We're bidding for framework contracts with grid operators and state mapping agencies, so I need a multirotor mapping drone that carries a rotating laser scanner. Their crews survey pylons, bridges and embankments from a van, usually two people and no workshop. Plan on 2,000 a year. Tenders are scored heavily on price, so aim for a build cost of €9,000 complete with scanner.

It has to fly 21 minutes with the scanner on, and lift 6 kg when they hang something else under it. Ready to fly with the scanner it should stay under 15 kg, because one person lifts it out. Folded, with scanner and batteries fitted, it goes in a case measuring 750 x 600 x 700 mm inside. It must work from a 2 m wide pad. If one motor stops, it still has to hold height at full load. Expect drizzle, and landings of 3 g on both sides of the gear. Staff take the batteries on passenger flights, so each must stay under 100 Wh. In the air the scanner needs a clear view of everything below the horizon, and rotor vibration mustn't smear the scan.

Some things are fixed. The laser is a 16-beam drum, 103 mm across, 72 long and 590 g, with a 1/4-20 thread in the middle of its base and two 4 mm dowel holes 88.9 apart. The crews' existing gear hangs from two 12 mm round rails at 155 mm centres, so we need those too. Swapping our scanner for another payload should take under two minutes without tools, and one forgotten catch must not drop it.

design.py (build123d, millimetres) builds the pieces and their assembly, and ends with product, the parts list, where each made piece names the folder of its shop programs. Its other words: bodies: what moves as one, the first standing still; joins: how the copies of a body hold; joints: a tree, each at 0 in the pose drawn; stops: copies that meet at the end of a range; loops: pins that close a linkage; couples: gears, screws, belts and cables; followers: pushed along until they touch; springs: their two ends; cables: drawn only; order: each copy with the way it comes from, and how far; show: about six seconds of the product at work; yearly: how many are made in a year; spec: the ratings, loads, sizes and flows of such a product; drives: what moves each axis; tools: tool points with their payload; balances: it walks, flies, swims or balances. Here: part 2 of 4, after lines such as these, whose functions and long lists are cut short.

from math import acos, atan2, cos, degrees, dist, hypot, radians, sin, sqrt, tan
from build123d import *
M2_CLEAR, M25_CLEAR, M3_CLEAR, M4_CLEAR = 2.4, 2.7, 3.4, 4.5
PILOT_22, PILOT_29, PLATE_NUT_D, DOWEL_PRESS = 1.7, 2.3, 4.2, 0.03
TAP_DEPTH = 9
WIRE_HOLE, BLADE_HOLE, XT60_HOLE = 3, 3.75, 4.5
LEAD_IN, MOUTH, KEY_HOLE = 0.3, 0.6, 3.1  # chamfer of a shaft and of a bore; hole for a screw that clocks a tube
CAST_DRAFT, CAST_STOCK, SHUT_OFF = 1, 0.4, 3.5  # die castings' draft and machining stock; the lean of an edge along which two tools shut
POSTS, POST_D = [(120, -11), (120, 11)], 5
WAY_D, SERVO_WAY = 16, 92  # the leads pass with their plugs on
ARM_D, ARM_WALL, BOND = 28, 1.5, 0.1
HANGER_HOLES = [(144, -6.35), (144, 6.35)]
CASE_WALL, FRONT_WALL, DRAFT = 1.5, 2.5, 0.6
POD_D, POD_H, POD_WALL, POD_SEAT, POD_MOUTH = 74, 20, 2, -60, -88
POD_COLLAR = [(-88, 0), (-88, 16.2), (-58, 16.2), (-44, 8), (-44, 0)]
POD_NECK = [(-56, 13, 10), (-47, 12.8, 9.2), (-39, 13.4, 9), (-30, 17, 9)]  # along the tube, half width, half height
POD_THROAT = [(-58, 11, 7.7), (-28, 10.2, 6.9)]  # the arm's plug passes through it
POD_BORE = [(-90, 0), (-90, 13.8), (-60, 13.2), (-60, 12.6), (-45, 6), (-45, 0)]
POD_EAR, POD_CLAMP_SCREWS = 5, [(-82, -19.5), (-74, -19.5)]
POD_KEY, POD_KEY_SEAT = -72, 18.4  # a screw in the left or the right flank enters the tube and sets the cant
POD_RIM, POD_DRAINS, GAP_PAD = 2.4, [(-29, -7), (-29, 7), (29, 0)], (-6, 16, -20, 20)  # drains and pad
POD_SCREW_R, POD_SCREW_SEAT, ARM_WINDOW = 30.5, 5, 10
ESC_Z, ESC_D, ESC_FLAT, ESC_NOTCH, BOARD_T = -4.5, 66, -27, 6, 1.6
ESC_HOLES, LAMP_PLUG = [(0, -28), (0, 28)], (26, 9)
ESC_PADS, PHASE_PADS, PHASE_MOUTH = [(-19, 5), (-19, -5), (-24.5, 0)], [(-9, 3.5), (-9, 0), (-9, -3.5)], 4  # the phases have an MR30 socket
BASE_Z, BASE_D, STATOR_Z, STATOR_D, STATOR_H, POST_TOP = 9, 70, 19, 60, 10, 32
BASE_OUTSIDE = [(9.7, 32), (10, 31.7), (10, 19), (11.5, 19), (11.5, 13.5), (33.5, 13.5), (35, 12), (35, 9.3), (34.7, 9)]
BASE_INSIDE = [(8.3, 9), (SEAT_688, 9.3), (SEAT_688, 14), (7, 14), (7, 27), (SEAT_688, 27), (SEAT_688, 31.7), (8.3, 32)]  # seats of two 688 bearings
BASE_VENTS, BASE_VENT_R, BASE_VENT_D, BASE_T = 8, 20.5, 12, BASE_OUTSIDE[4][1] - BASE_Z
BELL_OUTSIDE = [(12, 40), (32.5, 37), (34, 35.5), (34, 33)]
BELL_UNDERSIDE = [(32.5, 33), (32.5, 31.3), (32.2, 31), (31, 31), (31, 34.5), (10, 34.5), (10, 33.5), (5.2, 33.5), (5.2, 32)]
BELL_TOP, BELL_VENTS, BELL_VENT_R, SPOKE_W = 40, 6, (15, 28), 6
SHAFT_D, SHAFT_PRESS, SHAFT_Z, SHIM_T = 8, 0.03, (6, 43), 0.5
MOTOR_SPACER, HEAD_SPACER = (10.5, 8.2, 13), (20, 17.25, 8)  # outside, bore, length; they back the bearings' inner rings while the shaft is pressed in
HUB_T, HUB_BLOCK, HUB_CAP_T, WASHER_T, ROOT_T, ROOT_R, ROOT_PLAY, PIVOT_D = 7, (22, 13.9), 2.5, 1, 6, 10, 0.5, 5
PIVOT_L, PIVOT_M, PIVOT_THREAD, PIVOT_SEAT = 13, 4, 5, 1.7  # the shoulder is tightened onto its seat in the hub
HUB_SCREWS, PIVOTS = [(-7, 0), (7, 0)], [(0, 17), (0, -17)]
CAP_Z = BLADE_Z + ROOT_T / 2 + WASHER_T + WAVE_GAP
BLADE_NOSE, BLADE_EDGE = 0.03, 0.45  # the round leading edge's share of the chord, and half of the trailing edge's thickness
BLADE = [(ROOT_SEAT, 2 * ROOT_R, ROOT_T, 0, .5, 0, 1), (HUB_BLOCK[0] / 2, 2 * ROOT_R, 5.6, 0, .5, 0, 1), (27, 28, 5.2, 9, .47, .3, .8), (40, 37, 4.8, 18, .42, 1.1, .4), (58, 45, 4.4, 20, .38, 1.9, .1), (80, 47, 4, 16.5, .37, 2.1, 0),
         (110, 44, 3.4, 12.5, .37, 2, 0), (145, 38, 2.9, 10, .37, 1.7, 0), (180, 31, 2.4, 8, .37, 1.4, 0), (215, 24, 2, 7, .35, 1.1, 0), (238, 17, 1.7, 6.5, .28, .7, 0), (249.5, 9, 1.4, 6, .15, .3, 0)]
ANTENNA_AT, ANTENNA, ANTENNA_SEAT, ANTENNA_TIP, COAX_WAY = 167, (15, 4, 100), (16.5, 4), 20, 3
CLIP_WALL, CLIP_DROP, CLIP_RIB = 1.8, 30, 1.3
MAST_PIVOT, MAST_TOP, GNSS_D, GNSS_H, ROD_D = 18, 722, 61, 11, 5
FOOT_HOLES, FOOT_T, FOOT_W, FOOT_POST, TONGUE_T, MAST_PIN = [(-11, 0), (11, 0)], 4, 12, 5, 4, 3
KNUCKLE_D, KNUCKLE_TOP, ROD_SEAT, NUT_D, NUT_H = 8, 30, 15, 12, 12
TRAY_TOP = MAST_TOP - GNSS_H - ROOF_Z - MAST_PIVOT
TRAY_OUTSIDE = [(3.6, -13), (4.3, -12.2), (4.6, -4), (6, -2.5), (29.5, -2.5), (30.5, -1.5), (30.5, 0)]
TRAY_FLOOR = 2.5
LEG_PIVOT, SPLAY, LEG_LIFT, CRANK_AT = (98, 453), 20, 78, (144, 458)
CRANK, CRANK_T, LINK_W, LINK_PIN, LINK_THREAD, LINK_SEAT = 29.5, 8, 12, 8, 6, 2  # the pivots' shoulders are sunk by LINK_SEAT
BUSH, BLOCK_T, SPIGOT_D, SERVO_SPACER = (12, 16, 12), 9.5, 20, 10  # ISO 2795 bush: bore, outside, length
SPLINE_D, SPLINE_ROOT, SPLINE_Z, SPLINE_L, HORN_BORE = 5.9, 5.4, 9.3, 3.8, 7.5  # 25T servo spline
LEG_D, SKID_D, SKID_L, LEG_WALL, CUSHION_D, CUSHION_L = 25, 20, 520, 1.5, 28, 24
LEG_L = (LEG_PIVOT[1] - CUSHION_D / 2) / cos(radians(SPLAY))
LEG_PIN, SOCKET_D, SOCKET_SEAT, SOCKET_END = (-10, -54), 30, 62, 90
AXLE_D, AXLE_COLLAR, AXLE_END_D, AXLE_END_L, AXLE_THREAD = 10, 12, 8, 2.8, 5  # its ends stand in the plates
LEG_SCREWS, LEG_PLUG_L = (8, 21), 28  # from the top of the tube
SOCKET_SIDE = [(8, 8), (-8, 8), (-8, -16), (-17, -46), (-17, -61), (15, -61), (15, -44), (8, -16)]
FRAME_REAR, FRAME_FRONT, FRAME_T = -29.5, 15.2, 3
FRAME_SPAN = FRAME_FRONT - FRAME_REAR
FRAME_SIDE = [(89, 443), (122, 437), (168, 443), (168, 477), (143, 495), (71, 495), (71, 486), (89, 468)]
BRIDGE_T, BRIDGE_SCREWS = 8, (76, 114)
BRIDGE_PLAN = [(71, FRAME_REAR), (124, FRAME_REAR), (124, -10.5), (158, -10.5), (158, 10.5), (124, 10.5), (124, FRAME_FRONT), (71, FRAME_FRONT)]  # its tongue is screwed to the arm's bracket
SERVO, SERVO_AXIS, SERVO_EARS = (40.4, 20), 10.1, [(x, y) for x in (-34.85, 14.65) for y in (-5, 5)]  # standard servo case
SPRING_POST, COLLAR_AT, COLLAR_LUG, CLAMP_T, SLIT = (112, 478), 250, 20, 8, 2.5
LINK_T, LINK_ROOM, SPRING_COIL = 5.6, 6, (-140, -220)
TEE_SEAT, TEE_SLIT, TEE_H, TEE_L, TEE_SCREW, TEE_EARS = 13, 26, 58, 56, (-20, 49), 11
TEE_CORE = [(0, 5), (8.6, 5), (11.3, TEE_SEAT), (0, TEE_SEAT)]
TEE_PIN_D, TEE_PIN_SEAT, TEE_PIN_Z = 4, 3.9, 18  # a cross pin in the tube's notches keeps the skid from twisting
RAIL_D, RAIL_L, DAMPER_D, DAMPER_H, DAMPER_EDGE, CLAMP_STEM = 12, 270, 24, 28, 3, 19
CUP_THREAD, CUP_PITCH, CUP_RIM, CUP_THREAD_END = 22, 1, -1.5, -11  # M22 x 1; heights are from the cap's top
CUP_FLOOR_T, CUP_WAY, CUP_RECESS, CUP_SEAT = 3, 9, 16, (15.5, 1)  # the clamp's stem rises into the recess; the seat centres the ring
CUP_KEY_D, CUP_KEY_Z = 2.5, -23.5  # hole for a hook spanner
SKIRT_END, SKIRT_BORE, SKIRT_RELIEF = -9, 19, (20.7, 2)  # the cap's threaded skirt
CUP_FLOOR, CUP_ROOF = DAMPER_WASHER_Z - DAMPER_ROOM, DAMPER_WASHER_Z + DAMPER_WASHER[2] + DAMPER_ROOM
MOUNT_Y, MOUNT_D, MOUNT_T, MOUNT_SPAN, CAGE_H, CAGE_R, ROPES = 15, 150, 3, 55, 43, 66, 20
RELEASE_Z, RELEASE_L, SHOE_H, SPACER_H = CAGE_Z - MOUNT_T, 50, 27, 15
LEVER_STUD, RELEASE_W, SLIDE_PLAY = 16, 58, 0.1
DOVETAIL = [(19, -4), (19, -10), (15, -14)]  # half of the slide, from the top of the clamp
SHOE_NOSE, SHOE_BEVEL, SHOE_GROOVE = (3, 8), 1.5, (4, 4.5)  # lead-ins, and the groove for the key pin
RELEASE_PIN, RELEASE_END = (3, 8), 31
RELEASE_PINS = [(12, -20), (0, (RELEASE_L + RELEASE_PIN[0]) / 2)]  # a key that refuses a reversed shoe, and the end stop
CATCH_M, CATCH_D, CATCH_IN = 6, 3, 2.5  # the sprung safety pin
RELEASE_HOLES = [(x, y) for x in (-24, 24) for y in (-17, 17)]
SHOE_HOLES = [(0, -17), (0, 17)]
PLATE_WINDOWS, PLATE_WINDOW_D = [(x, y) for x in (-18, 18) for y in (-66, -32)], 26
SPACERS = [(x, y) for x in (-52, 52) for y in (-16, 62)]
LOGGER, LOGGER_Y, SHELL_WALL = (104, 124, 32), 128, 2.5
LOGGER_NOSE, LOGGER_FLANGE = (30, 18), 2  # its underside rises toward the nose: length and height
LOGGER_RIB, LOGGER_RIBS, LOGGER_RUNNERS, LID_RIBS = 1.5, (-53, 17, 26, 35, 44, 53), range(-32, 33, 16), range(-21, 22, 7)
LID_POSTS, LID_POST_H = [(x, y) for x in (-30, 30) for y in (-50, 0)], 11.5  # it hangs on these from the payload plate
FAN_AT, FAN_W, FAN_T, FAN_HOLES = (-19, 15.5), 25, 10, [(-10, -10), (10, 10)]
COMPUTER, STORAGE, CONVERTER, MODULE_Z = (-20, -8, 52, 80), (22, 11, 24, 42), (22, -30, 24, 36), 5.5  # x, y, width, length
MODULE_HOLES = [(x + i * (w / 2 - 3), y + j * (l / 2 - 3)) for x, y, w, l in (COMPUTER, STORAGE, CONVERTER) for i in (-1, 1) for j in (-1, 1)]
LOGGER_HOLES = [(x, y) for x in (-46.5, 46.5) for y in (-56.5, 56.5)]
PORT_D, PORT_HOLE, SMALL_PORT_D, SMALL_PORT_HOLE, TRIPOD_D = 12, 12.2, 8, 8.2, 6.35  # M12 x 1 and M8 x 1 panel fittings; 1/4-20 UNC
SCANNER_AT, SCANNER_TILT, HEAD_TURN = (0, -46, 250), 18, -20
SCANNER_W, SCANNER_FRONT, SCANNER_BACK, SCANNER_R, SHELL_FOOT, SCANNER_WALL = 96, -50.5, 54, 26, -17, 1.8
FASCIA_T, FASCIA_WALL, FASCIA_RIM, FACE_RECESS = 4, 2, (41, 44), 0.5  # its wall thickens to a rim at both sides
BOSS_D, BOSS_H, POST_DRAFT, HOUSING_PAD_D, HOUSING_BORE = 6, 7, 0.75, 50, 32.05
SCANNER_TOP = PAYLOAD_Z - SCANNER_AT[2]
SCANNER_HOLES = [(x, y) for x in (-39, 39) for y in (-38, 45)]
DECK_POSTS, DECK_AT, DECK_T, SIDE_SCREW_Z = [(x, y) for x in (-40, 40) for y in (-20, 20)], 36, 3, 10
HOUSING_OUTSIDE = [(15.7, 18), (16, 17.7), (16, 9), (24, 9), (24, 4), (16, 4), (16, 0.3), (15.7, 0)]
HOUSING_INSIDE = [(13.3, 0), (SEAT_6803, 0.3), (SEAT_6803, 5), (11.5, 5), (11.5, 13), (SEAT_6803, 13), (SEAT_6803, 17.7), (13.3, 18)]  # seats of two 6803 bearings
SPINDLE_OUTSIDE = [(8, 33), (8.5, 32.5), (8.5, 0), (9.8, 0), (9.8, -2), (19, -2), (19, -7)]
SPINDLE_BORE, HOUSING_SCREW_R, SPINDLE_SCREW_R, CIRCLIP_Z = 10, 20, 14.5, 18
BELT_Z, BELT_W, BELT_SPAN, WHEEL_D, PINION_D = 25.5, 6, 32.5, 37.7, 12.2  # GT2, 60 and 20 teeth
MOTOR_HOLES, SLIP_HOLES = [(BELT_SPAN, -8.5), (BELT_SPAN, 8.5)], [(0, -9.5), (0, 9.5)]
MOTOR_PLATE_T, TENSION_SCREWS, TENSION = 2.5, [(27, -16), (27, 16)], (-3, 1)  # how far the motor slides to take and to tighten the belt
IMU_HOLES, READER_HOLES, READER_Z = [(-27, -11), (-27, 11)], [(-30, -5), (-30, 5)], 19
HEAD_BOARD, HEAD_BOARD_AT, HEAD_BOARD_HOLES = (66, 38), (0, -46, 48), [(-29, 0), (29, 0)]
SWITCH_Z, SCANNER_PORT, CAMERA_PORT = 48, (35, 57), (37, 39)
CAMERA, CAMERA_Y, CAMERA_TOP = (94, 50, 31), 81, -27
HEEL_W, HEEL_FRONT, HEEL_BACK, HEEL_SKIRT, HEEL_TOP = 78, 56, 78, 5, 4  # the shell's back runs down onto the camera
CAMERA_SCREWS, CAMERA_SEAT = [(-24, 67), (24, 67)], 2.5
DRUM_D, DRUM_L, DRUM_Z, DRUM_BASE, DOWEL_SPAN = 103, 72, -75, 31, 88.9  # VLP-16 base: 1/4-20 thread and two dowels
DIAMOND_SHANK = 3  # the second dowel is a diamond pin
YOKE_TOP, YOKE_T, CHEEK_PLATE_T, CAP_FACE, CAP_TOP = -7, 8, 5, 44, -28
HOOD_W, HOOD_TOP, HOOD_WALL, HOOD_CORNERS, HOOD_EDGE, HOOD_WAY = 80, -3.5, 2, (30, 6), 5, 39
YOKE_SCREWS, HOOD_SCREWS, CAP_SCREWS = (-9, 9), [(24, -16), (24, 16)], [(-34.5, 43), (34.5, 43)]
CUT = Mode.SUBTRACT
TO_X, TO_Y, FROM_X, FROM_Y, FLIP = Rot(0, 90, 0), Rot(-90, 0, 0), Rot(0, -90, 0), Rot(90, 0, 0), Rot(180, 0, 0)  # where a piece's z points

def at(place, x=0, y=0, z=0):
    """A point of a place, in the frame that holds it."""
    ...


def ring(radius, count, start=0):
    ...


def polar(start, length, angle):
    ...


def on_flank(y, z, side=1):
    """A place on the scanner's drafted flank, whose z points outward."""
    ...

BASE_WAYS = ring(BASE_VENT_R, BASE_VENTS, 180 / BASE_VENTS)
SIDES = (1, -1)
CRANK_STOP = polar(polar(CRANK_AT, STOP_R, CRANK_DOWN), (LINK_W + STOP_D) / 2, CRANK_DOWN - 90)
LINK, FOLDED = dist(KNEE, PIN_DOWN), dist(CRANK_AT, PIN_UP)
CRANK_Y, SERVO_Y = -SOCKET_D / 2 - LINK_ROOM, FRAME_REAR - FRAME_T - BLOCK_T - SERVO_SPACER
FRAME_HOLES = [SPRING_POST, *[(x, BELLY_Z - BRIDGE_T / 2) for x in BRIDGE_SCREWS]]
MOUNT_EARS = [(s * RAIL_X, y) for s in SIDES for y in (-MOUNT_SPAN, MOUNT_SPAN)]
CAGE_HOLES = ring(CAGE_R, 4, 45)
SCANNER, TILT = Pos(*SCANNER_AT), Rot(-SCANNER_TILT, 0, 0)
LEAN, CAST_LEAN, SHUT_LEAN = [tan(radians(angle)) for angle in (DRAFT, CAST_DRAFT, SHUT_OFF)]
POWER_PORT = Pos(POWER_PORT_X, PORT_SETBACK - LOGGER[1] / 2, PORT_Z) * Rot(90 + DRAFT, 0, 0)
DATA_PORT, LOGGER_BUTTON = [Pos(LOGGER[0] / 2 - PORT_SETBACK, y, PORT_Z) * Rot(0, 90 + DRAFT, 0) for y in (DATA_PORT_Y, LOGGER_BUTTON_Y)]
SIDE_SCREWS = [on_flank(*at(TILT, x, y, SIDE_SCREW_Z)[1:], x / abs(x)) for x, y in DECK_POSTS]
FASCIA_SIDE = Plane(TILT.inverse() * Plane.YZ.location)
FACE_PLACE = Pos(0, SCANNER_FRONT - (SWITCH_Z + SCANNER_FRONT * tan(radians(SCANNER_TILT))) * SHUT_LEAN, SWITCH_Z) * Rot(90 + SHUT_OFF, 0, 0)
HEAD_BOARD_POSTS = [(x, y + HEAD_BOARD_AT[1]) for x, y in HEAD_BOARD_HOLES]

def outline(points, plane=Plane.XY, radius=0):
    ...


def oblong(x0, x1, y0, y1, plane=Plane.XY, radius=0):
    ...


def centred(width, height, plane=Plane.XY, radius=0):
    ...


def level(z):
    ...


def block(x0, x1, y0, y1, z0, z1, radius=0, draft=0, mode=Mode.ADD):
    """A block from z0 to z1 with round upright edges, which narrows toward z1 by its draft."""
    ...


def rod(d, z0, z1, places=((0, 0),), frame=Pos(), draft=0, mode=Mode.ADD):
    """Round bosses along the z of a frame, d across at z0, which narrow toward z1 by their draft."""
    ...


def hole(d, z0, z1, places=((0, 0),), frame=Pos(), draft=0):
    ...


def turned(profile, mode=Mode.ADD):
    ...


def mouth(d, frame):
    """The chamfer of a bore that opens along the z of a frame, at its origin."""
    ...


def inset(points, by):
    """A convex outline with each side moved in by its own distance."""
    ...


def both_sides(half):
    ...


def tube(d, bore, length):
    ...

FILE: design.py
def clip_moulding():
    """A thin band round the tube, with a flat tongue for the antenna and three ribs behind it."""
    (seat, ledge), half, bore = ANTENNA_SEAT, ANTENNA[0] / 2, ARM_D + 2 * BOND
    r, tip = bore / 2 + CLIP_WALL, seat - CLIP_WALL + 0.3
    with BuildSketch(Plane.YZ) as ribs:
        with BuildLine():
            edge = RadiusArc((4, -15), (tip + 0.3, 2 - CLIP_DROP), 16)
            Polyline(edge @ 1, (tip + 0.3, 0), edge @ 0)
        make_face()
    with BuildSketch(Plane.YZ) as band:
        Circle(r)
        Polygon((tip, -CLIP_DROP), (seat, -CLIP_DROP), (seat, ledge), (seat + 1, ledge), (seat + 1, ledge + 1.2), polar((0, 0), r - 0.1, 45), (tip - 1, 0), align=None)
        fillet(band.vertices().filter_by_position(Axis.Y, -r, -1), 1.2)
    with BuildPart() as part:
        extrude(ribs.sketch, half, both=True, taper=DRAFT)
        for s in SIDES:
            block(s * (CLIP_RIB / 2 - 0.1), s * (half - CLIP_RIB), -r, 2 * r, -CLIP_DROP, 1, draft=DRAFT, mode=CUT)
        extrude(band.sketch, half, both=True, taper=DRAFT)
        for s in SIDES:
            hole(bore + 2 * half * LEAN, s * half, 0, frame=TO_X, draft=DRAFT)
    return part.part


def make_antenna_clip():
    with BuildPart() as part:
        add(clip_moulding())
        hole(COAX_WAY, 0, ARM_D, frame=TO_Y)  # way for the lead
    return part.part


def pod_room():
    with BuildPart() as part:
        rod(BASE_D + 0.3, POD_H / 2, POD_WALL - POD_H / 2, draft=2)
        fillet(part.edges().sort_by(Axis.Z)[0], 1)
    return part.part


def oval_loft(rows, grow=0):
    with BuildPart() as part:
        for x, wide, high in rows:
            with BuildSketch(Plane.YZ.offset(x)):
                Ellipse(wide + grow, high + grow)
        loft()
    return part.part


def pod_casting():
    r, h, lean = POD_D / 2, POD_H / 2, 0.27
    with BuildPart() as part:
        turned([(0, 0.4 - h), (r - POD_RIM - 0.4, 0.4 - h), (r - POD_RIM, -h), (r - 1.4, -h), (r - lean, 1.2 - h), (r, 0), (r - lean, h), (0, h)])
        add(oval_loft(POD_NECK))
        revolve(outline(POD_COLLAR, Plane.XZ), Axis.X)
        block(POD_MOUTH + 1.5, POD_MOUTH + 18.5, -POD_EAR, POD_EAR, -14, -23.5, draft=1)
        for side in (TO_Y, FROM_Y):
            rod(8, ARM_D / 2, POD_KEY_SEAT, [(POD_KEY, 0)], side, 8)
        block(POD_MOUTH - 1, POD_SEAT - 5, -SLIT / 2 - 0.3, SLIT / 2 + 0.3, -24, -12.5, draft=2, mode=CUT)
        add(pod_room(), mode=CUT)
        revolve(outline(POD_BORE, Plane.XZ), Axis.X, mode=CUT)
        add(oval_loft(POD_THROAT), mode=CUT)
        screws = ring(POD_SCREW_R, 4, 45)
        with BuildSketch(level(POD_WALL - h)):
            with PolarLocations(POD_SCREW_R + 3, 4, 45):
                SlotCenterToCenter(6, 10.4)
            Circle(r - 1, mode=Mode.INTERSECT)
        extrude(amount=BASE_Z + h - POD_WALL, taper=2)
        hole(7, -h, POD_SCREW_SEAT, screws, draft=2)
        hole(M3_CLEAR, POD_SCREW_SEAT, BASE_Z, screws)
        rod(5, POD_WALL - h, ESC_Z, ESC_HOLES, draft=3)
        hole(3, -h, POD_WALL - h, POD_DRAINS, draft=3)
        block(r - 4, r + 1, -ARM_WINDOW / 2 - 0.1, ARM_WINDOW / 2 + 0.1, -ARM_WINDOW / 2 - 0.1, ARM_WINDOW / 2 + 0.1, mode=CUT)
    return part.part


def make_motor_pod():
    with BuildPart() as part:
        add(pod_casting())
        hole(ARM_D + BOND, POD_MOUTH, POD_SEAT, frame=TO_X)
        mouth(ARM_D + BOND, Pos(POD_MOUTH, 0) * FROM_X)
        hole(3, -POD_KEY_SEAT, POD_KEY_SEAT, [(POD_KEY, 0)], TO_Y)
        hole(2, -POD_H / 2, ESC_Z, ESC_HOLES)
        hole(M3_CLEAR, -POD_EAR, POD_EAR, POD_CLAMP_SCREWS, FROM_Y)
    return part.part


def make_speed_controller():
    with BuildPart() as part:
        rod(ESC_D, 0, BOARD_T)
        block(-ESC_D, ESC_FLAT, -ESC_D, ESC_D, 0, BOARD_T, mode=CUT)
        hole(2 * ESC_NOTCH, 0, BOARD_T, ring(POD_SCREW_R, 4, 45))
        hole(M2_CLEAR, 0, BOARD_T, ESC_HOLES)
        hole(WIRE_HOLE, 0, BOARD_T, ESC_PADS[:2])
    return part.part


def make_motor_base():
    with BuildPart() as part:
        turned(BASE_OUTSIDE + BASE_INSIDE)
        hole(BASE_VENT_D, BASE_Z, STATOR_Z, BASE_WAYS)
        hole(3, BASE_Z, STATOR_Z, ring(POD_SCREW_R, 4, 45))
    return part.part


def make_motor_bell():
    with BuildPart() as part:
        turned([(SHAFT_D / 2, BELL_TOP), *BELL_OUTSIDE, *BELL_UNDERSIDE, (SHAFT_D / 2, POST_TOP)])
        with BuildSketch(level(POST_TOP)) as vents:
            Circle(BELL_VENT_R[1])
            Circle(BELL_VENT_R[0], mode=CUT)
            with PolarLocations(BELL_VENT_R[1] - 6, BELL_VENTS):
                Rectangle(20, SPOKE_W, mode=CUT)
            fillet(vents.vertices(), 3.2)
        extrude(amount=BELL_TOP - POST_TOP, mode=CUT)
        hole(3, POST_TOP, BELL_TOP, HUB_SCREWS)
    return part.part


def shaft_profile():
    r, (low, high) = SHAFT_D / 2, SHAFT_Z
    return [(r - LEAD_IN, low), (r, low + LEAD_IN), (r, POST_TOP), (r + SHAFT_PRESS / 2, POST_TOP + 0.2), (r + SHAFT_PRESS / 2, high - LEAD_IN), (r - LEAD_IN, high)]


def make_motor_shaft():
    with BuildPart() as part:
        turned([(0, SHAFT_Z[0]), *shaft_profile(), (0, SHAFT_Z[1])])
        revolve(oblong(3, 5, BASE_Z - SHIM_T - 0.75, BASE_Z - SHIM_T, Plane.XZ), Axis.Z, mode=CUT)  # groove for a DIN 6799 6 clip
    return part.part


def make_motor_spacer():
    return tube(*MOTOR_SPACER)


def hub_lozenge():
    return outline(both_sides([(6, -PIVOTS[0][1] - 7), (HUB_BLOCK[0] / 2, -11), (HUB_BLOCK[0] / 2, 11), (6, PIVOTS[0][1] + 7)]), radius=5)


def make_propeller_hub():
    top = CAP_Z - BELL_TOP
    with BuildPart() as part:
        extrude(hub_lozenge(), HUB_T)
        extrude(centred(*HUB_BLOCK), top)  # its flanks stop the folded blades
        hole(2 * (ROOT_R + ROOT_PLAY), HUB_T, top, PIVOTS)
        hole(SHAFT_D + 0.1, 0, top)
        hole(M3_CLEAR, 0, top, HUB_SCREWS)
        hole(PIVOT_M, 0, HUB_T, PIVOTS)
        hole(PIVOT_D + 0.05, HUB_T, HUB_T - PIVOT_SEAT, PIVOTS)
    return part.part


def make_propeller_cap():
    with BuildPart() as part:
        extrude(hub_lozenge(), HUB_CAP_T)
        hole(M3_CLEAR, 0, HUB_CAP_T, HUB_SCREWS)
        hole(PIVOT_D + 0.05, 0, HUB_CAP_T, PIVOTS)
    return part.part


def blade_plane(x, angle):
    return Plane((x, 0, 0), (0, cos(radians(angle)), sin(radians(angle))), (1, 0, 0))


def mean_line(share, chord, ahead, camber):
    return Vector((ahead - share) * chord, 4 * camber * share * (1 - share))


def aerofoil(x, chord, thick, angle, ahead, camber, full):
    shape = [(1 - full * BLADE_NOSE, 0), (0.8, 0.42), (0.55, 0.82), (0.3, 1), (0.12, 0.8), (BLADE_NOSE, 0.36)]  # share of the chord, share of the thickness
    edge, nose = BLADE_EDGE + full * (thick / 2 - BLADE_EDGE), 4 / 3 * BLADE_NOSE * chord
    back = [mean_line(s, chord, ahead, camber) + (0, edge + t * (thick - 2 * edge) * 0.62) for s, t in shape]
    face = [mean_line(s, chord, ahead, camber) - (0, edge + t * (thick - 2 * edge) * 0.38) for s, t in shape]
    with BuildLine(mode=Mode.PRIVATE):
        upper, lower = [Line(side[0], side[-1]) if full == 1 else Spline(*side) for side in (back, face[::-1])]
        front = Bezier(back[-1], back[-1] + (upper % 1) * nose, face[-1] - (lower % 0) * nose, face[-1])
        rear = Bezier(face[0], face[0] + (lower % 1) * full * nose, back[0] - (upper % 0) * full * nose, back[0]) if full else Line(face[0], back[0])
    return blade_plane(x, angle) * Face(Wire([upper, front, lower, rear]))


def make_propeller_blade_ccw():
    root = aerofoil(0, *BLADE[0][1:])
    with BuildPart() as part:
        revolve(split(root, Plane.XZ, Keep.BOTTOM, mode=Mode.PRIVATE), Axis.Z, 180)
        extrude(root, BLADE[0][0], dir=(1, 0, 0))
        loft([aerofoil(*station) for station in BLADE])
        hole(PIVOT_D + 0.2, -ROOT_T, ROOT_T)
    return part.part


def make_propeller_blade_cw():
    with BuildPart() as part:
        add(make_propeller_blade_ccw())
        mirror(about=Plane.XZ, mode=Mode.REPLACE)
    return part.part


# Masts

def make_mast_foot():
    half, top = FOOT_W / 2, MAST_PIVOT + FOOT_POST
    with BuildPart() as part:
        block(-16, 27, -half, half, 0, FOOT_T)
        for end, radius in ((0, 5), (-1, 2)):
            fillet(part.edges().filter_by(Axis.Z).group_by(Axis.X)[end], radius)
        block(-FOOT_POST, FOOT_POST, -half, half, 0, top)
        block(21, 27, -half, half, 0, MAST_PIVOT, 2)
        block(-FOOT_POST, FOOT_POST, -TONGUE_T / 2 - 0.1, TONGUE_T / 2 + 0.1, MAST_PIVOT - KNUCKLE_D / 2 - 0.03, top, mode=CUT)
        block(20, 28, -KNUCKLE_D / 2 - 0.1, KNUCKLE_D / 2 + 0.1, MAST_PIVOT - KNUCKLE_D / 2 - 0.03, top, mode=CUT)  # cradle for the folded mast
        hole(M3_CLEAR, 0, FOOT_T, FOOT_HOLES)
        hole(MAST_PIN - DOWEL_PRESS, -half, half, [(0, MAST_PIVOT)], FROM_Y)
    return part.part


def make_mast_knuckle():
    r = KNUCKLE_D / 2
    with BuildPart() as part:
        turned([(0, -r), (r, -r), (r, KNUCKLE_TOP - 0.6), (r - 0.6, KNUCKLE_TOP), (0, KNUCKLE_TOP)])
        for s in SIDES:
            block(-r, r, s * TONGUE_T / 2, s * r, -r, FOOT_POST + 2.5, mode=CUT)
        with BuildSketch(Plane.XZ):  # the toe is round; the square heel stops the mast upright
            Rectangle(r + 1, r + 1, align=(Align.MIN, Align.MAX))
            Circle(r - 0.02, mode=CUT)
        extrude(amount=r, both=True, mode=CUT)
        hole(MAST_PIN + 0.05, -r, r, frame=FROM_Y)
        hole(ROD_D + BOND, ROD_SEAT, KNUCKLE_TOP)
    return part.part


def make_mast_nut():
    with BuildPart() as part:
        turned([(KNUCKLE_D / 2, 0), (NUT_D / 2, 0), (NUT_D / 2, NUT_H - 1), (NUT_D / 2 - 1, NUT_H), (KNUCKLE_D / 2, NUT_H)])
    return part.part


def make_mast_rod():
    return tube(ROD_D, 0, TRAY_TOP - TRAY_FLOOR - ROD_SEAT)


def make_receiver_tray():
    with BuildPart() as part:
        turned([(0, TRAY_OUTSIDE[0][1]), *TRAY_OUTSIDE, (0, 0)])
        hole(ROD_D + 0.35, TRAY_OUTSIDE[0][1], -TRAY_FLOOR, draft=DRAFT)
    return part.part


# Legs

def make_retract_plate():
    x, z = CRANK_AT
    with BuildPart() as part:
        extrude(outline(FRAME_SIDE, radius=4), FRAME_T / 2, both=True)
        hole(SPIGOT_D + 0.3, -FRAME_T, FRAME_T, [CRANK_AT])
        hole(AXLE_END_D, -FRAME_T, FRAME_T, [LEG_PIVOT])
        extrude(outline([(121, 473), (165, 473), (141, 491), (121, 491)], radius=3), FRAME_T, both=True, mode=CUT)
        block(94, 104, 463, 484, -FRAME_T, FRAME_T, 3, mode=CUT)
        hole(M3_CLEAR, -FRAME_T, FRAME_T, [*FRAME_HOLES, CRANK_STOP])
        hole(3, -FRAME_T, FRAME_T, SERVO_EARS, Pos(x, z))
    return part.part


def make_retract_bridge():
    with BuildPart() as part:
        with BuildSketch() as plan:
            Polygon(*BRIDGE_PLAN, align=None)
            fillet(plan.vertices().group_by(Axis.X)[1].sort_by(Axis.Y)[1:3], 4.3)
        extrude(amount=BRIDGE_T / 2, both=True)
        block(SERVO_WAY - 11, SERVO_WAY + 14, -20, 10.5, -BRIDGE_T, BRIDGE_T, 4.5, mode=CUT)
        hole(M3_CLEAR, -BRIDGE_T, BRIDGE_T, POSTS + HANGER_HOLES)
        for y, inward in ((FRAME_REAR, 1), (FRAME_FRONT, -1)):
            hole(3, y, y + inward * (TAP_DEPTH - 1), [(x, 0) for x in BRIDGE_SCREWS], TO_Y)
    return part.part


def axle_profile():
    """Front and rear half, each from its end to the collar."""
    r, end, collar, shoulder, tip = AXLE_D / 2 - 0.03, AXLE_END_D / 2 - 0.02, AXLE_COLLAR / 2, -FRAME_REAR - FRAME_FRONT, FRAME_SPAN + AXLE_END_L
    return ([(end - LEAD_IN, tip), (end, tip - LEAD_IN), (end, FRAME_SPAN), (r - LEAD_IN, FRAME_SPAN), (r, FRAME_SPAN - LEAD_IN), (r, shoulder), (collar, shoulder)],
            [(end - LEAD_IN, -AXLE_END_L), (end, LEAD_IN - AXLE_END_L), (end, 0), (collar, 0)])


def make_leg_axle():
    front, rear = axle_profile()
    with BuildPart() as part:
        turned([(0, front[0][1]), *front, *rear[::-1], (0, rear[0][1])])
        for z, inward in ((front[0][1], -1), (rear[0][1], 1)):
            hole(AXLE_THREAD, z, z + inward * (TAP_DEPTH + 2))
    return part.part


def make_spring_post():
    with BuildPart() as part:
        rod(6, 0, FRAME_SPAN)
        revolve(oblong(2.5, 4, -FRAME_REAR - 0.75, -FRAME_REAR + 0.75, Plane.XZ), Axis.Z, mode=CUT)  # keeps the spring's hook
        hole(3, 0, TAP_DEPTH)
        hole(3, FRAME_SPAN, FRAME_SPAN - TAP_DEPTH)
    return part.part


def make_leg_socket():
    with BuildPart() as part:
        with BuildSketch(Plane.XZ) as side:
            Polygon(*SOCKET_SIDE, align=None)
            fillet(side.vertices().filter_by_position(Axis.Y, -20, 20), 7.5)
        extrude(amount=SOCKET_D / 2, both=True)
        rod(SOCKET_D - 0.4, SOCKET_SIDE[4][1], -SOCKET_END)
        extrude(oblong(-10, 10, -46, -12, Plane.YZ, 5.5), SOCKET_D, both=True, mode=CUT)
        hole(LEG_D + BOND, -SOCKET_SEAT, -SOCKET_END)
        mouth(LEG_D + BOND, Pos(0, 0, -SOCKET_END) * FLIP)
        hole(AXLE_D, -SOCKET_D, SOCKET_D, frame=FROM_Y)
        for s in SIDES:
            hole(LINK_THREAD, s * SOCKET_D / 2, s * (SOCKET_D / 2 - LINK_SEAT - TAP_DEPTH), [LEG_PIN], FROM_Y)
            hole(LINK_PIN + 0.05, s * SOCKET_D / 2, s * (SOCKET_D / 2 - LINK_SEAT), [LEG_PIN], FROM_Y)
        hole(M3_CLEAR, 0, SOCKET_D, [(-SOCKET_SEAT - z, 0) for z in LEG_SCREWS], FROM_X)
    return part.part


def make_crank_block():
    with BuildPart() as part:
        block(-39, 19, -11, 11, -BLOCK_T, 0, 3)
        rod(SPIGOT_D, 0, FRAME_T)
        hole(BUSH[1], -BLOCK_T, FRAME_T)
        mouth(BUSH[1], Pos(0, 0, FRAME_T))
        hole(M3_CLEAR, -BLOCK_T, 0, SERVO_EARS)
    return part.part

def spline_section(play=0):
    return [polar((0, 0), ((SPLINE_ROOT if k % 2 else SPLINE_D) + play) / 2, k * 360 / 50) for k in range(50)]


def crank_blank():
    end = SERVO_Y + SPLINE_Z - CRANK_Y
    with BuildPart() as part:
        with BuildSketch(), Locations((CRANK / 2, 0)):
            SlotCenterToCenter(CRANK, LINK_W)
        extrude(amount=-CRANK_T)
        rod(BUSH[0] - 0.08, 0, end)
        hole(HORN_BORE, 0, end + SPLINE_L + 0.2)
        hole(SPLINE_ROOT - 0.1, 0, end)
        hole(LINK_THREAD, 0, -CRANK_T, [(CRANK, 0)])
        hole(LINK_PIN + 0.05, 0, -LINK_SEAT, [(CRANK, 0)])
    return part.part


def make_leg_crank():
    with BuildPart() as part:
        add(crank_blank())
        extrude(outline(spline_section(0.03)), SERVO_Y - CRANK_Y, mode=CUT)
    return part.part


def make_retract_link():
    with BuildPart() as part:
        with BuildSketch(), Locations((LINK / 2, 0)):
            SlotCenterToCenter(LINK, LINK_W)
        extrude(amount=LINK_T)
        hole(LINK_PIN + 0.05, 0, LINK_T, [(0, 0), (LINK, 0)])
    return part.part


def make_leg_tube():
    top = LEG_L - TEE_SEAT - SOCKET_SEAT
    with BuildPart() as part:
        add(tube(LEG_D, LEG_D - 2 * LEG_WALL, top))
        hole(M3_CLEAR, 0, LEG_D, [(top - z, 0) for z in LEG_SCREWS], FROM_X)
        with BuildSketch(Plane.XZ):
            SlotCenterToCenter(2 * (TEE_PIN_Z - TEE_SEAT + 0.5), TEE_PIN_D + 0.1, rotation=90)
        extrude(amount=LEG_D, both=True, mode=CUT)
    return part.part


def make_leg_plug():
    with BuildPart() as part:
        rod(LEG_D - 2 * LEG_WALL - BOND, 0, -LEG_PLUG_L)
        hole(3, 1, LEG_D, [(-z, 0) for z in LEG_SCREWS], FROM_X)
    return part.part


def make_skid():
    return tube(SKID_D, SKID_D - 2 * LEG_WALL, SKID_L)


def pinch_screw(d):
    """Where the screw of a slit ring on a tube of this diameter bears."""
    return Pos(-d / 2 - 5, 4, 0) * TO_Y


def slit_ring(d):
    rod(d + 5, -CLAMP_T / 2, CLAMP_T / 2)
    block(-d / 2 - 9, -d / 2, -6, 4, -CLAMP_T / 2, CLAMP_T / 2, 1)
    hole(d + BOND, -CLAMP_T, CLAMP_T)
    for side in (Pos(), FLIP):
        mouth(d + BOND, side * Pos(0, 0, CLAMP_T / 2))
    block(-d - 10, 0, -SLIT / 2, SLIT / 2, -CLAMP_T, CLAMP_T, mode=CUT)
    hole(M3_CLEAR, 0, -4, frame=pinch_screw(d))
    hole(3, -4, -10, frame=pinch_screw(d))


def make_spring_collar():
    with BuildPart() as part:
        block(0, COLLAR_LUG + 3.5, -1.25, 1.25, -CLAMP_T / 2, CLAMP_T / 2)
        slit_ring(LEG_D)
        hole(3.5, -2, 2, [(COLLAR_LUG, 0)], TO_Y)
    return part.part


def tee_moulding():
    x, z = TEE_SCREW
    with BuildPart() as part:
        revolve(outline([(0, -TEE_L / 2), (12.2, -TEE_L / 2), (13, -16), (13.3, 0), (13, 16), (12.2, TEE_L / 2), (0, TEE_L / 2)]), Axis.Y)
        turned([(0, 3), (10, 3), (SOCKET_D / 2, TEE_SEAT - 1), (SOCKET_D / 2, TEE_H), (0, TEE_H)])
        extrude(oblong(x - 6, -10, z - 7, z + 7, Plane.XZ, 4), TEE_EARS / 2, both=True, taper=1)
        for s in SIDES:
            hole(SKID_D + 0.75, s * TEE_L / 2, 0, frame=TO_Y, draft=DRAFT)
        hole(LEG_D - 0.2, TEE_H, TEE_SEAT, draft=DRAFT)
        turned(TEE_CORE, CUT)
        block(x - 7, 0, -SLIT / 2, SLIT / 2, TEE_SLIT, TEE_H, mode=CUT)
        hole(M4_CLEAR, -TEE_EARS, TEE_EARS, [TEE_SCREW], FROM_Y)
    return part.part


def make_skid_tee():
    with BuildPart() as part:
        add(tee_moulding())
        hole(LEG_D + BOND, TEE_SEAT, TEE_H)
        mouth(LEG_D + BOND, Pos(0, 0, TEE_H))
        hole(TEE_PIN_SEAT, -SOCKET_D, SOCKET_D, [(0, TEE_PIN_Z)], FROM_Y)
    return part.part


def make_skid_cushion():
    r, grip = CUSHION_D / 2, SKID_D / 2 - 0.25
    with BuildPart() as part:
        turned([(0, 4), (r - 4, 4), (r, 0), (r, 12 - CUSHION_L), (r - 1.5, 10 - CUSHION_L), (r - 2, 4 - CUSHION_L), (grip, 4 - CUSHION_L), (grip, 0), (0, 0)])
    return part.part


# Payload mount

def make_damper_cap():
    r, (relief, wide) = CUP_THREAD / 2, SKIRT_RELIEF
    with BuildPart() as part:
        turned([(0, 0), (DAMPER_D / 2, 0), (DAMPER_D / 2, CUP_RIM), (r, CUP_RIM), (r, SKIRT_END + MOUTH), (r - MOUTH, SKIRT_END), (0, SKIRT_END)])
        revolve(oblong(relief / 2, DAMPER_D / 2, CUP_RIM - wide, CUP_RIM, Plane.XZ), Axis.Z, mode=CUT)
        hole(SKIRT_BORE, SKIRT_END, CUP_ROOF)
        hole(M3_CLEAR, CUP_ROOF, 0)
    return part.part


def make_damper_cup():
    with BuildPart() as part:
        rod(DAMPER_D, CUP_RIM, -DAMPER_H)
        fillet(part.edges().sort_by(Axis.Z)[0], DAMPER_EDGE)
        hole(CUP_THREAD, CUP_RIM, CUP_THREAD_END)
        hole(CUP_THREAD - CUP_PITCH, CUP_RIM, CUP_FLOOR + CUP_SEAT[1])
        hole(CUP_SEAT[0], CUP_RIM, CUP_FLOOR)
        hole(CUP_WAY, CUP_FLOOR, -DAMPER_H)
        hole(CUP_RECESS, CUP_FLOOR - CUP_FLOOR_T, -DAMPER_H)
        hole(CUP_KEY_D, DAMPER_D / 2, DAMPER_D / 2 - CUP_KEY_D, [(0, CUP_KEY_Z)], FROM_Y)
    return part.part


def make_rail():
    return tube(RAIL_D, RAIL_D - 2 * LEG_WALL, RAIL_L)


def make_rail_clamp():
    with BuildPart() as part:
        block(0, CLAMP_STEM, -4, 4, -CLAMP_T / 2, CLAMP_T / 2)
        slit_ring(RAIL_D)
        hole(3, CLAMP_STEM, CLAMP_STEM - TAP_DEPTH, frame=TO_X)
    return part.part


def make_isolator_top():
    with BuildPart() as part:
        with BuildSketch() as plan:
            Circle(MOUNT_D / 2)
            for x, y in MOUNT_EARS[:2]:
                SlotCenterPoint((0, 0), (x, y), 14)
            fillet([v for v in plan.vertices() if abs(hypot(v.X, v.Y) - MOUNT_D / 2) < 0.1 and abs(v.Y) > 1], 6)
            Circle(CAGE_R - 14, mode=CUT)
        extrude(amount=MOUNT_T)
        hole(M3_CLEAR, 0, MOUNT_T, MOUNT_EARS + CAGE_HOLES)
    return part.part


def make_isolator_base():
    with BuildPart() as part:
        rod(MOUNT_D, 0, MOUNT_T)
        hole(26, 0, MOUNT_T, ring(45, 4))
        hole(M3_CLEAR, 0, MOUNT_T, CAGE_HOLES + RELEASE_HOLES)
    return part.part


def release_section():
    return both_sides([(x + SLIDE_PLAY, z + 2 * SLIDE_PLAY * (k == 0)) for k, (x, z) in enumerate(DOVETAIL)] + [(RELEASE_W / 2, DOVETAIL[-1][1]), (RELEASE_W / 2, 0)])


def shoe_plan(narrower=0):
    half, end = DOVETAIL[0][0], RELEASE_L / 2
    return inset(both_sides([(half, -end), (half, end - SHOE_NOSE[1]), (half - SHOE_NOSE[0], end)]), [narrower, narrower, 0] * 2)


RELEASE_LEVER, RELEASE_CATCH = Pos(RELEASE_W / 2, 0, -7) * TO_X, Pos(-RELEASE_W / 2, 0, -7) * FROM_X
LEVER_REACH = RELEASE_W / 2 - DOVETAIL[0][0]  # the lever's tip bears on the shoe's flank; half a turn frees it


def make_release_clamp():
    with BuildPart() as part:
        extrude(outline(release_section(), Plane.XZ.offset(RELEASE_L / 2)), RELEASE_L / 2 + RELEASE_END, dir=(0, 1, 0))
        hole(3, 0, -TAP_DEPTH, RELEASE_HOLES)
        hole(RELEASE_PIN[0] - DOWEL_PRESS, 0, DOVETAIL[0][1], RELEASE_PINS)
        hole(4, 0, -LEVER_REACH - 1, frame=RELEASE_LEVER)
        hole(CATCH_M, 0, -LEVER_REACH - 1, frame=RELEASE_CATCH)
    return part.part


def make_release_shoe():
    (half, top), (_, land), (stem, neck) = DOVETAIL
    (x, y), (wide, deep) = RELEASE_PINS[0], SHOE_GROOVE
    with BuildPart() as part:
        extrude(outline(shoe_plan(), level(land)), top - land)
        chamfer(part.edges().group_by(Axis.Z)[-1].sort_by(Axis.Y)[-1], SHOE_BEVEL)
        loft([outline(shoe_plan(), level(land)), outline(shoe_plan(half - stem), level(neck))], ruled=True)
        extrude(outline(shoe_plan(half - stem), level(-SHOE_H)), SHOE_H + neck)
        block(-8, 8, -21, 21, top, 6 - SHOE_H, 4.5, mode=CUT)
        block(x - wide / 2, x + wide / 2, y - wide / 2 - 0.5, RELEASE_L, top, top - deep, 1.9, mode=CUT)
        hole(3, -SHOE_H, 7 - SHOE_H, SHOE_HOLES)
        hole(CATCH_D + 0.4, -LEVER_REACH, -LEVER_REACH - CATCH_IN - 1, frame=RELEASE_CATCH)
    return part.part


def make_adapter_plate():
    with BuildPart() as part:
        block(-58, 58, -26, 72, 0, MOUNT_T, 10)
        for s in SIDES:
            block(s * 24, s * 46, -4, 50, 0, MOUNT_T, 6, mode=CUT)
        hole(M3_CLEAR, 0, MOUNT_T, SPACERS + [(x, y + MOUNT_Y) for x, y in SHOE_HOLES])
    return part.part


PAYLOAD_HOLES = [(x, y + SCANNER_AT[1]) for x, y in SCANNER_HOLES] + [(x, y + LOGGER_Y) for x, y in LID_POSTS]


def make_payload_plate():
    with BuildPart() as part:
        extrude(outline(both_sides([(47, -92), (47, -45), (57, -28), (57, 75), (38, LOGGER_Y + 8)]), radius=8), MOUNT_T)
        block(-34, 34, 18, 62, 0, MOUNT_T, 8, mode=CUT)
        hole(PLATE_WINDOW_D, 0, MOUNT_T, PLATE_WINDOWS)
        hole(M3_CLEAR, 0, MOUNT_T, SPACERS + PAYLOAD_HOLES)
    return part.part


def logger_body(wall=0):
    """z = 0 is the floor inside the case."""
    (wide, long, high), (run, rise) = LOGGER, LOGGER_NOSE
    side = [(-long, -SHELL_WALL), (long / 2 - run, -SHELL_WALL), (long / 2 + run, 2 * rise - SHELL_WALL), (-long, 2 * high)]
    with BuildPart() as part:
        block(wall - wide / 2, wide / 2 - wall, wall - long / 2, long / 2 - wall, high - SHELL_WALL, -2 * SHELL_WALL, 8 - wall, DRAFT)
        extrude(outline(inset(side, [wall, wall, 0, 0]), Plane.YZ, 10 - wall), wide, both=True, mode=Mode.INTERSECT)
        fillet([e for e in part.edges() if e.bounding_box().max.Z < rise + 1 and (abs(e.center().X) > 1 or abs(e.center().Y) > long / 2 - 5)], 5 - wall)
    return part.part


def make_logger_case():
    wide, long, high = LOGGER
    top, x, y = high - SHELL_WALL, wide / 2 + LOGGER_FLANGE, long / 2 + LOGGER_FLANGE
    with BuildPart() as part:
        add(logger_body())
        add(logger_body(SHELL_WALL), mode=CUT)
        for hole_x, hole_y in LOGGER_HOLES:  # the screws' bosses fill the corners
            block(hole_x * (1 - 4.2 / abs(hole_x)), 2 * hole_x, hole_y * (1 - 4.2 / abs(hole_y)), 2 * hole_y, -1, top, 4.2, DRAFT)
        add(logger_body(), mode=Mode.INTERSECT)
        with BuildSketch(level(top)):
            RectangleRounded(2 * x, 2 * y, 8 + LOGGER_FLANGE)
            RectangleRounded(wide - 2, long - 2, 7, mode=CUT)
        extrude(amount=-LOGGER_RIB)
        for along in LOGGER_RIBS:  # ribs run from the flange down both flanks
            foot = 3 + max(0, along + LOGGER_NOSE[0] - long / 2) * LOGGER_NOSE[1] / LOGGER_NOSE[0]
            for s in SIDES:
                loft([oblong(s * (wide / 2 - 1.5), s * (x - back), along - t / 2, along + t / 2, level(z)) for back, t, z in ((0.2, LOGGER_RIB + 0.3, top - 1), (1.4, LOGGER_RIB - 0.3, foot + 1))])
        for across in LOGGER_RUNNERS:  # it stands on these when it is off the aircraft
            block(across - LOGGER_RIB / 2, across + LOGGER_RIB / 2, 8 - long / 2, long / 2 - LOGGER_NOSE[0] - 4, -SHELL_WALL, -SHELL_WALL - LOGGER_RIB, draft=3)
        hole(5.6, -SHELL_WALL, top - TAP_DEPTH, LOGGER_HOLES, draft=DRAFT)
        hole(PILOT_29 + 0.08, top, top - TAP_DEPTH + 1.2, LOGGER_HOLES, draft=DRAFT)
        for port, turn in ((POWER_PORT, FROM_Y), (DATA_PORT, TO_X), (LOGGER_BUTTON, TO_X)):
            hole(PORT_HOLE, 1, -SHELL_WALL - 1, frame=Pos(port.position) * turn)
        with Locations((0, *FAN_AT)), GridLocations(0, 4, 1, 4):  # cooling air, in and out
            Box(wide, 2, 18, mode=CUT)
        hole(M25_CLEAR, 0, -wide, FAN_HOLES, Pos(0, *FAN_AT) * FROM_X)
        rod(5, 0, MODULE_Z, MODULE_HOLES, draft=1)
        hole(PILOT_22, 0, MODULE_Z, MODULE_HOLES)
    return part.part


def make_logger_lid():
    x, y, top = LOGGER[0] / 2 + LOGGER_FLANGE, LOGGER[1] / 2 + LOGGER_FLANGE, SHELL_WALL + LID_POST_H
    with BuildPart() as part:
        block(-x, x, -y, y, 0, SHELL_WALL, 8 + LOGGER_FLANGE, 1)
        fillet(part.faces().sort_by(Axis.Z)[-1].edges(), 1)
        for across in LID_RIBS:
            block(across - LOGGER_RIB / 2, across + LOGGER_RIB / 2, 6 - y, y - 6, SHELL_WALL, 2 * SHELL_WALL, draft=2)
        rod(7, SHELL_WALL, top, LID_POSTS, draft=2)
        fillet(part.edges().filter_by(GeomType.CIRCLE).filter_by_position(Axis.Z, 1, SHELL_WALL + 1).filter_by(lambda e: e.is_closed), 0.8)
        hole(3.2, 0, top - TAP_DEPTH, LID_POSTS, draft=1)
        hole(PILOT_29 + 0.08, top, top - TAP_DEPTH + 1.2, LID_POSTS, draft=DRAFT)
        hole(M3_CLEAR, SHELL_WALL, 0, LOGGER_HOLES, draft=DRAFT)
    return part.part


# Scanner

def scanner_side(skin=0, plane=Plane.YZ, past=0):
    """The body seen from the side, less a skin on its front and underside."""
    back, top = SCANNER_BACK + past, SCANNER_TOP + past
    chin, tail = [-y * tan(radians(SCANNER_TILT)) for y in (SCANNER_FRONT, back)]
    corners = [(SCANNER_FRONT - (top - chin) * SHUT_LEAN, top), (SCANNER_FRONT, chin), (back, tail), (back, top)]
    with BuildSketch(plane) as side:
        Polygon(*inset(corners, [skin, skin, 0, 0]), align=None)
        fillet(side.vertices().sort_by(Axis.X)[1], SCANNER_R - skin)
    return side.sketch


def fascia_room(plane, past, into_wall=0):
    """All that lies behind and above the fascia's wall and its two rims."""
    half = [(FASCIA_RIM[0], FASCIA_WALL), (FASCIA_RIM[1], FASCIA_T), (SCANNER_W, FASCIA_T)]
    with BuildPart() as part:
        loft([scanner_side(skin - into_wall, plane.offset(x), past) for x, skin in sorted(both_sides(half))], ruled=True)
    return part.part


def shell_body(wall=0):
    """The shell's sides, back and top, drafted from its lowest corner."""
    with BuildPart() as part:
        block(wall - SCANNER_W / 2, SCANNER_W / 2 - wall, SCANNER_FRONT - 40, SCANNER_BACK - wall, SHELL_FOOT, SCANNER_TOP - wall, 5.5 - wall, CAST_DRAFT)
        fillet(part.faces().sort_by(Axis.Z)[-1].edges(), SCANNER_WALL + 1 - wall)
    return part.part


def heel_body(wall=0):
    """A wedge with a roof at 45 degrees, on the shell's back."""
    knee, eave = CAMERA_TOP + HEEL_SKIRT, HEEL_BACK - wall - 1.5 * CAST_LEAN * HEEL_SKIRT
    rows = [(CAMERA_TOP, HEEL_BACK - wall), (knee - 0.4 * wall, eave), (HEEL_TOP - 0.4 * wall, eave + knee - HEEL_TOP)]
    half = lambda z: HEEL_W / 2 - wall - 2 * CAST_LEAN * (z - CAMERA_TOP)
    with BuildPart() as part:
        loft([oblong(-half(z), half(z), SCANNER_BACK - 10, back, level(z)) for z, back in rows], ruled=True)
        fillet([e for e in part.edges() if e.center().Y > SCANNER_BACK and e.center().Z > CAMERA_TOP + 1], SCANNER_WALL + 1.5 - wall)
    return part.part


def heel_room(into_wall=0):
    with BuildPart() as part:
        add(heel_body(SCANNER_WALL - into_wall))
        block(-SCANNER_W, SCANNER_W, 0, SCANNER_BACK + 1 - into_wall, HEEL_TOP, SHELL_FOOT, draft=2.5, mode=CUT)
        hole(12.4 - 2 * into_wall, HEEL_TOP, CAMERA_TOP, CAMERA_SCREWS, draft=2)  # walls of the screws' wells
    return part.part


def over_shell_rim():
    """All that lies above the shell's rim, which stands on the fascia and on the camera."""
    high, far = HEEL_TOP - CAMERA_TOP, 2 * HEEL_BACK
    with BuildPart() as part:
        add(fascia_room(Plane.YZ, HEEL_BACK))
        extrude(outline([(HEEL_FRONT, CAMERA_TOP), (far, CAMERA_TOP), (far, HEEL_TOP), (HEEL_FRONT - high * SHUT_LEAN, HEEL_TOP)], Plane.YZ), SCANNER_W, both=True)
    return part.part


def board_posts():
    """They stand in the fascia's bend."""
    with BuildPart() as part:
        rod(4.6, HEAD_BOARD_AT[2], 0, HEAD_BOARD_POSTS, draft=-POST_DRAFT)
        extrude(scanner_side(FASCIA_WALL / 2, FASCIA_SIDE), SCANNER_W, both=True, mode=Mode.INTERSECT)
    return part.part


def fascia_casting():
    """Front and floor of the scanner, which carry its drive; z is the head's axis."""
    upright = TILT.inverse()
    with BuildPart() as part:
        extrude(scanner_side(0, FASCIA_SIDE), SCANNER_W / 2 + 1, both=True)
        skin = Solid.extrude(scanner_side(1, FASCIA_SIDE.offset(-SCANNER_W), 1).face(), (2 * SCANNER_W, 0, 0))
        fillet([e for e in part.edges() if abs(e.center().X) > SCANNER_W / 2 and not skin.is_inside(e @ 0.5)], 3.3)
        add(fascia_room(FASCIA_SIDE, 1), mode=CUT)
        loft([oblong(m - 43, 43 - m, m + 36 - SWITCH_Z, SCANNER_TOP - SWITCH_Z - 3 - m, Plane(upright * FACE_PLACE).offset(z), 6 - m) for m, z in ((0, 0.05), (2, -FACE_RECESS))], mode=CUT)
        rod(BOSS_D, DECK_AT, 1, DECK_POSTS, draft=-POST_DRAFT)
        for (x, y), screw_place in zip(DECK_POSTS, SIDE_SCREWS):  # lugs for the shell's screws
            flank = at(screw_place, z=SIDE_SCREW_Z * CAST_LEAN - SCANNER_WALL - 0.07)[0]
            block(x, flank, y - BOSS_D / 2 - 0.2, y + BOSS_D / 2 + 0.2, 1, SIDE_SCREW_Z + 4, draft=CAST_DRAFT)
        block(-32.5, -27.5, -8, 8, 1, READER_Z, 1.5, CAST_DRAFT)
        add(board_posts())
        rod(HOUSING_PAD_D, FASCIA_T + CAST_STOCK, 1, draft=-50)
        hole(HOUSING_BORE - CAST_STOCK - 0.2, FASCIA_T + CAST_STOCK, 0, draft=4.5)
    return part.part


def make_scanner_fascia():
    upright = TILT.inverse()
    with BuildPart() as part:
        add(fascia_casting())
        hole(HOUSING_PAD_D + 2, FASCIA_T, FASCIA_T + 1)  # seat and bore for the bearing housing
        hole(HOUSING_BORE, 0, FASCIA_T)
        mouth(HOUSING_BORE, Pos(0, 0, FASCIA_T))
        hole(M3_CLEAR, 0, FASCIA_T, ring(HOUSING_SCREW_R, 4, 45))
        hole(2, HEAD_BOARD_AT[2], HEAD_BOARD_AT[2] - 7, HEAD_BOARD_POSTS)
        hole(2, READER_Z, READER_Z - 7, READER_HOLES)
        hole(3, DECK_AT, DECK_AT - TAP_DEPTH, DECK_POSTS)
        for screw_place in SIDE_SCREWS:
            hole(3, 0, -13, frame=upright * screw_place)
        hole(PORT_HOLE, 0, -FASCIA_T, frame=upright * FACE_PLACE)
    return part.part


def shell_casting():
    with BuildPart() as part:
        add(shell_body())
        add(heel_body())
        add(heel_room(), mode=CUT)
        add(shell_body(SCANNER_WALL), mode=CUT)
        add(over_shell_rim(), mode=Mode.INTERSECT)
        rod(BOSS_D, SCANNER_TOP - BOSS_H, SCANNER_TOP - 1, SCANNER_HOLES, draft=-2)
        hole(7, CAMERA_TOP + CAMERA_SEAT, HEEL_TOP, CAMERA_SCREWS, draft=-2.5)
    return part.part


def make_scanner_shell():
    with BuildPart() as part:
        add(shell_casting())
        hole(3, SCANNER_TOP, SCANNER_TOP - BOSS_H, SCANNER_HOLES)
        hole(M3_CLEAR, CAMERA_TOP, CAMERA_TOP + CAMERA_SEAT, CAMERA_SCREWS)
        for d, place in (*[(M3_CLEAR, p) for p in SIDE_SCREWS], (PORT_HOLE, on_flank(*SCANNER_PORT)), (SMALL_PORT_HOLE, on_flank(*CAMERA_PORT))):
            hole(d, 1, -SCANNER_WALL - 1, frame=place)
    return part.part


def make_bearing_housing():
    with BuildPart() as part:
        turned(HOUSING_OUTSIDE + HOUSING_INSIDE)
        hole(3, 0, CIRCLIP_Z, ring(HOUSING_SCREW_R, 4, 45))
    return part.part


def make_head_spindle():
    with BuildPart() as part:
        turned([(SPINDLE_BORE / 2, SPINDLE_OUTSIDE[0][1]), *SPINDLE_OUTSIDE, (SPINDLE_BORE / 2, YOKE_TOP)])
        revolve(oblong(8.1, 10, CIRCLIP_Z, CIRCLIP_Z + 1.1, Plane.XZ), Axis.Z, mode=CUT)  # groove for a DIN 471 17 circlip
        block(-10, -8, -5, 5, BELT_Z - 1.5, DECK_AT, mode=CUT)  # flat that drives the pulley
        hole(3, YOKE_TOP, 0, ring(SPINDLE_SCREW_R, 4, 45))
    return part.part


def make_head_spacer():
    return tube(*HEAD_SPACER)


def make_drive_deck():
    with BuildPart() as part:
        extrude(centred(89, 50, radius=4), DECK_T)
        hole(M3_CLEAR, 0, DECK_T, DECK_POSTS)
        hole(SPINDLE_BORE + 1, 0, DECK_T)
        block(BELT_SPAN - 11.5, BELT_SPAN + 8.5, -11.5, 11.5, 0, DECK_T, 3, mode=CUT)  # the motor's pulley drops through
        hole(3, 0, DECK_T, TENSION_SCREWS)
        hole(2, 0, DECK_T, SLIP_HOLES + IMU_HOLES)
    return part.part


def make_motor_plate():
    side = [(21, -21), (35, -21), (35, -14), (43.5, -14)]
    with BuildPart() as part:
        extrude(outline(side + [(x, -y) for x, y in side[::-1]], radius=2), MOTOR_PLATE_T)
        hole(10.3, 0, MOTOR_PLATE_T, [(BELT_SPAN, 0)])
        hole(M2_CLEAR, 0, MOTOR_PLATE_T, MOTOR_HOLES)
        with BuildSketch(), Locations(*[(x - sum(TENSION) / 2, y) for x, y in TENSION_SCREWS]):
            SlotCenterToCenter(TENSION[1] - TENSION[0], M3_CLEAR)
        extrude(amount=MOTOR_PLATE_T, mode=CUT)
    return part.part


def make_head_yoke():
    with BuildPart() as part:
        block(-19, DRUM_BASE, -21, 21, -YOKE_T, 0, 2)
        hole(SPINDLE_BORE, -YOKE_T, 0)
        block(-5, DRUM_BASE + 6, -5, 5, -YOKE_T, -2, 4.9, mode=CUT)  # channel for the lidar's lead
        hole(M3_CLEAR, -YOKE_T, 0, ring(SPINDLE_SCREW_R, 4, 45))
        hole(3, -YOKE_T, 0, HOOD_SCREWS)
        hole(3, DRUM_BASE, DRUM_BASE - TAP_DEPTH, [(YOKE_T / 2, y) for y in YOKE_SCREWS], TO_X)
    return part.part


def make_lidar_plate():
    """Its origin is on the drum's axis; y points to the yoke."""
    top = YOKE_TOP - DRUM_Z
    with BuildPart() as part:
        with BuildSketch() as plan:
            Circle(DRUM_D / 2 - 2.4)
            Rectangle(36, top, align=(Align.CENTER, Align.MIN))
            fillet(plan.vertices().filter_by_position(Axis.Y, 10, top - 1), 5)
            add(oblong(-37.5, 37.5, 20, CAP_TOP - DRUM_Z - 0.5, radius=2))  # ears for the cap
        extrude(amount=CHEEK_PLATE_T)
        hole(30, 0, CHEEK_PLATE_T, ring(28, 4, 45))
        hole(6.6, 0, CHEEK_PLATE_T)
        for d, place in zip((4, DIAMOND_SHANK), ring(DOWEL_SPAN / 2, 2)):
            hole(d - DOWEL_PRESS, 0, CHEEK_PLATE_T, [place])
        hole(M2_CLEAR, 0, CHEEK_PLATE_T, CAP_SCREWS)
        hole(M3_CLEAR, 0, CHEEK_PLATE_T, [(x, top - YOKE_T / 2) for x in YOKE_SCREWS])
    return part.part


def cap_body(wall=0):
    """A disc with two straight flanks that run on past the hood's rim."""
    r, flank = DRUM_D / 2 - wall, 16
    start = polar((0, 0), r, flank)
    with BuildPart() as part:
        with BuildSketch():
            with BuildLine():
                edges = Polyline(*both_sides([start, polar(start, 45, 90 + flank)]))
                ThreePointArc(edges @ 1, (0, -r), edges @ 0)
            make_face()
        extrude(amount=CAP_FACE - DRUM_BASE - wall, taper=1)
        fillet(part.faces().sort_by(Axis.Z)[-1].edges().sort_by(Axis.Y)[:-1], 1.5 * HOOD_WALL - wall)
    return part.part


def past_cap():
    """What lies beyond the cap's open end."""
    high, top = CAP_FACE - DRUM_BASE, CAP_TOP - DRUM_Z
    with BuildPart() as part:
        extrude(outline([(top - high * SHUT_LEAN, 0), (DRUM_D, 0), (DRUM_D, high), (top, high)], Plane.YZ), DRUM_D, both=True)
    return part.part


def make_lidar_cap():
    inside = CAP_FACE - DRUM_BASE - HOOD_WALL
    with BuildPart() as part:
        add(cap_body())
        add(cap_body(HOOD_WALL), mode=CUT)
        add(past_cap(), mode=CUT)
        with BuildSketch(level(inside)), PolarLocations(30, 4):  # ribs that rest on the plate
            Rectangle(20, 0.6 * HOOD_WALL)
        extrude(amount=CHEEK_PLATE_T - inside, taper=DRAFT)
        rod(4.6, inside, CHEEK_PLATE_T, CAP_SCREWS, draft=DRAFT)
        hole(PILOT_22, CHEEK_PLATE_T, inside, CAP_SCREWS)
    return part.part


def hood_body(wall=0):
    with BuildPart() as part:
        with BuildSketch(level(CAP_TOP)) as plan:
            add(oblong(DRUM_BASE - DRUM_L + wall, CAP_FACE - wall, wall - HOOD_W / 2, HOOD_W / 2 - wall))
            for end, radius in zip((0, -1), HOOD_CORNERS):
                fillet(plan.vertices().group_by(Axis.X)[end], radius - wall)
        extrude(amount=HOOD_TOP - wall - CAP_TOP, taper=1)
        fillet(part.faces().sort_by(Axis.Z)[-1].edges(), HOOD_EDGE - wall)
    return part.part


def drum_room():
    with BuildPart() as part:
        rod(DRUM_D + 1, -DRUM_L, 0, [(-DRUM_Z, 0)], TO_X)
    return part.part


def make_head_hood():
    with BuildPart() as part:
        add(hood_body())
        add(hood_body(HOOD_WALL), mode=CUT)
        add(drum_room(), mode=CUT)
        rod(HOOD_WAY + 3, HOOD_TOP - 1, YOKE_TOP, draft=2)  # a collar and two pads rest on the yoke
        rod(8, HOOD_TOP - 1, YOKE_TOP, HOOD_SCREWS, draft=2)
        hole(HOOD_WAY + 0.2, YOKE_TOP, HOOD_TOP, draft=1)
        with Locations(*[(x, y, HOOD_TOP) for x, y in HOOD_SCREWS]):
            CounterSinkHole(M3_CLEAR / 2, 3.36, 4, 90)
    return part.part
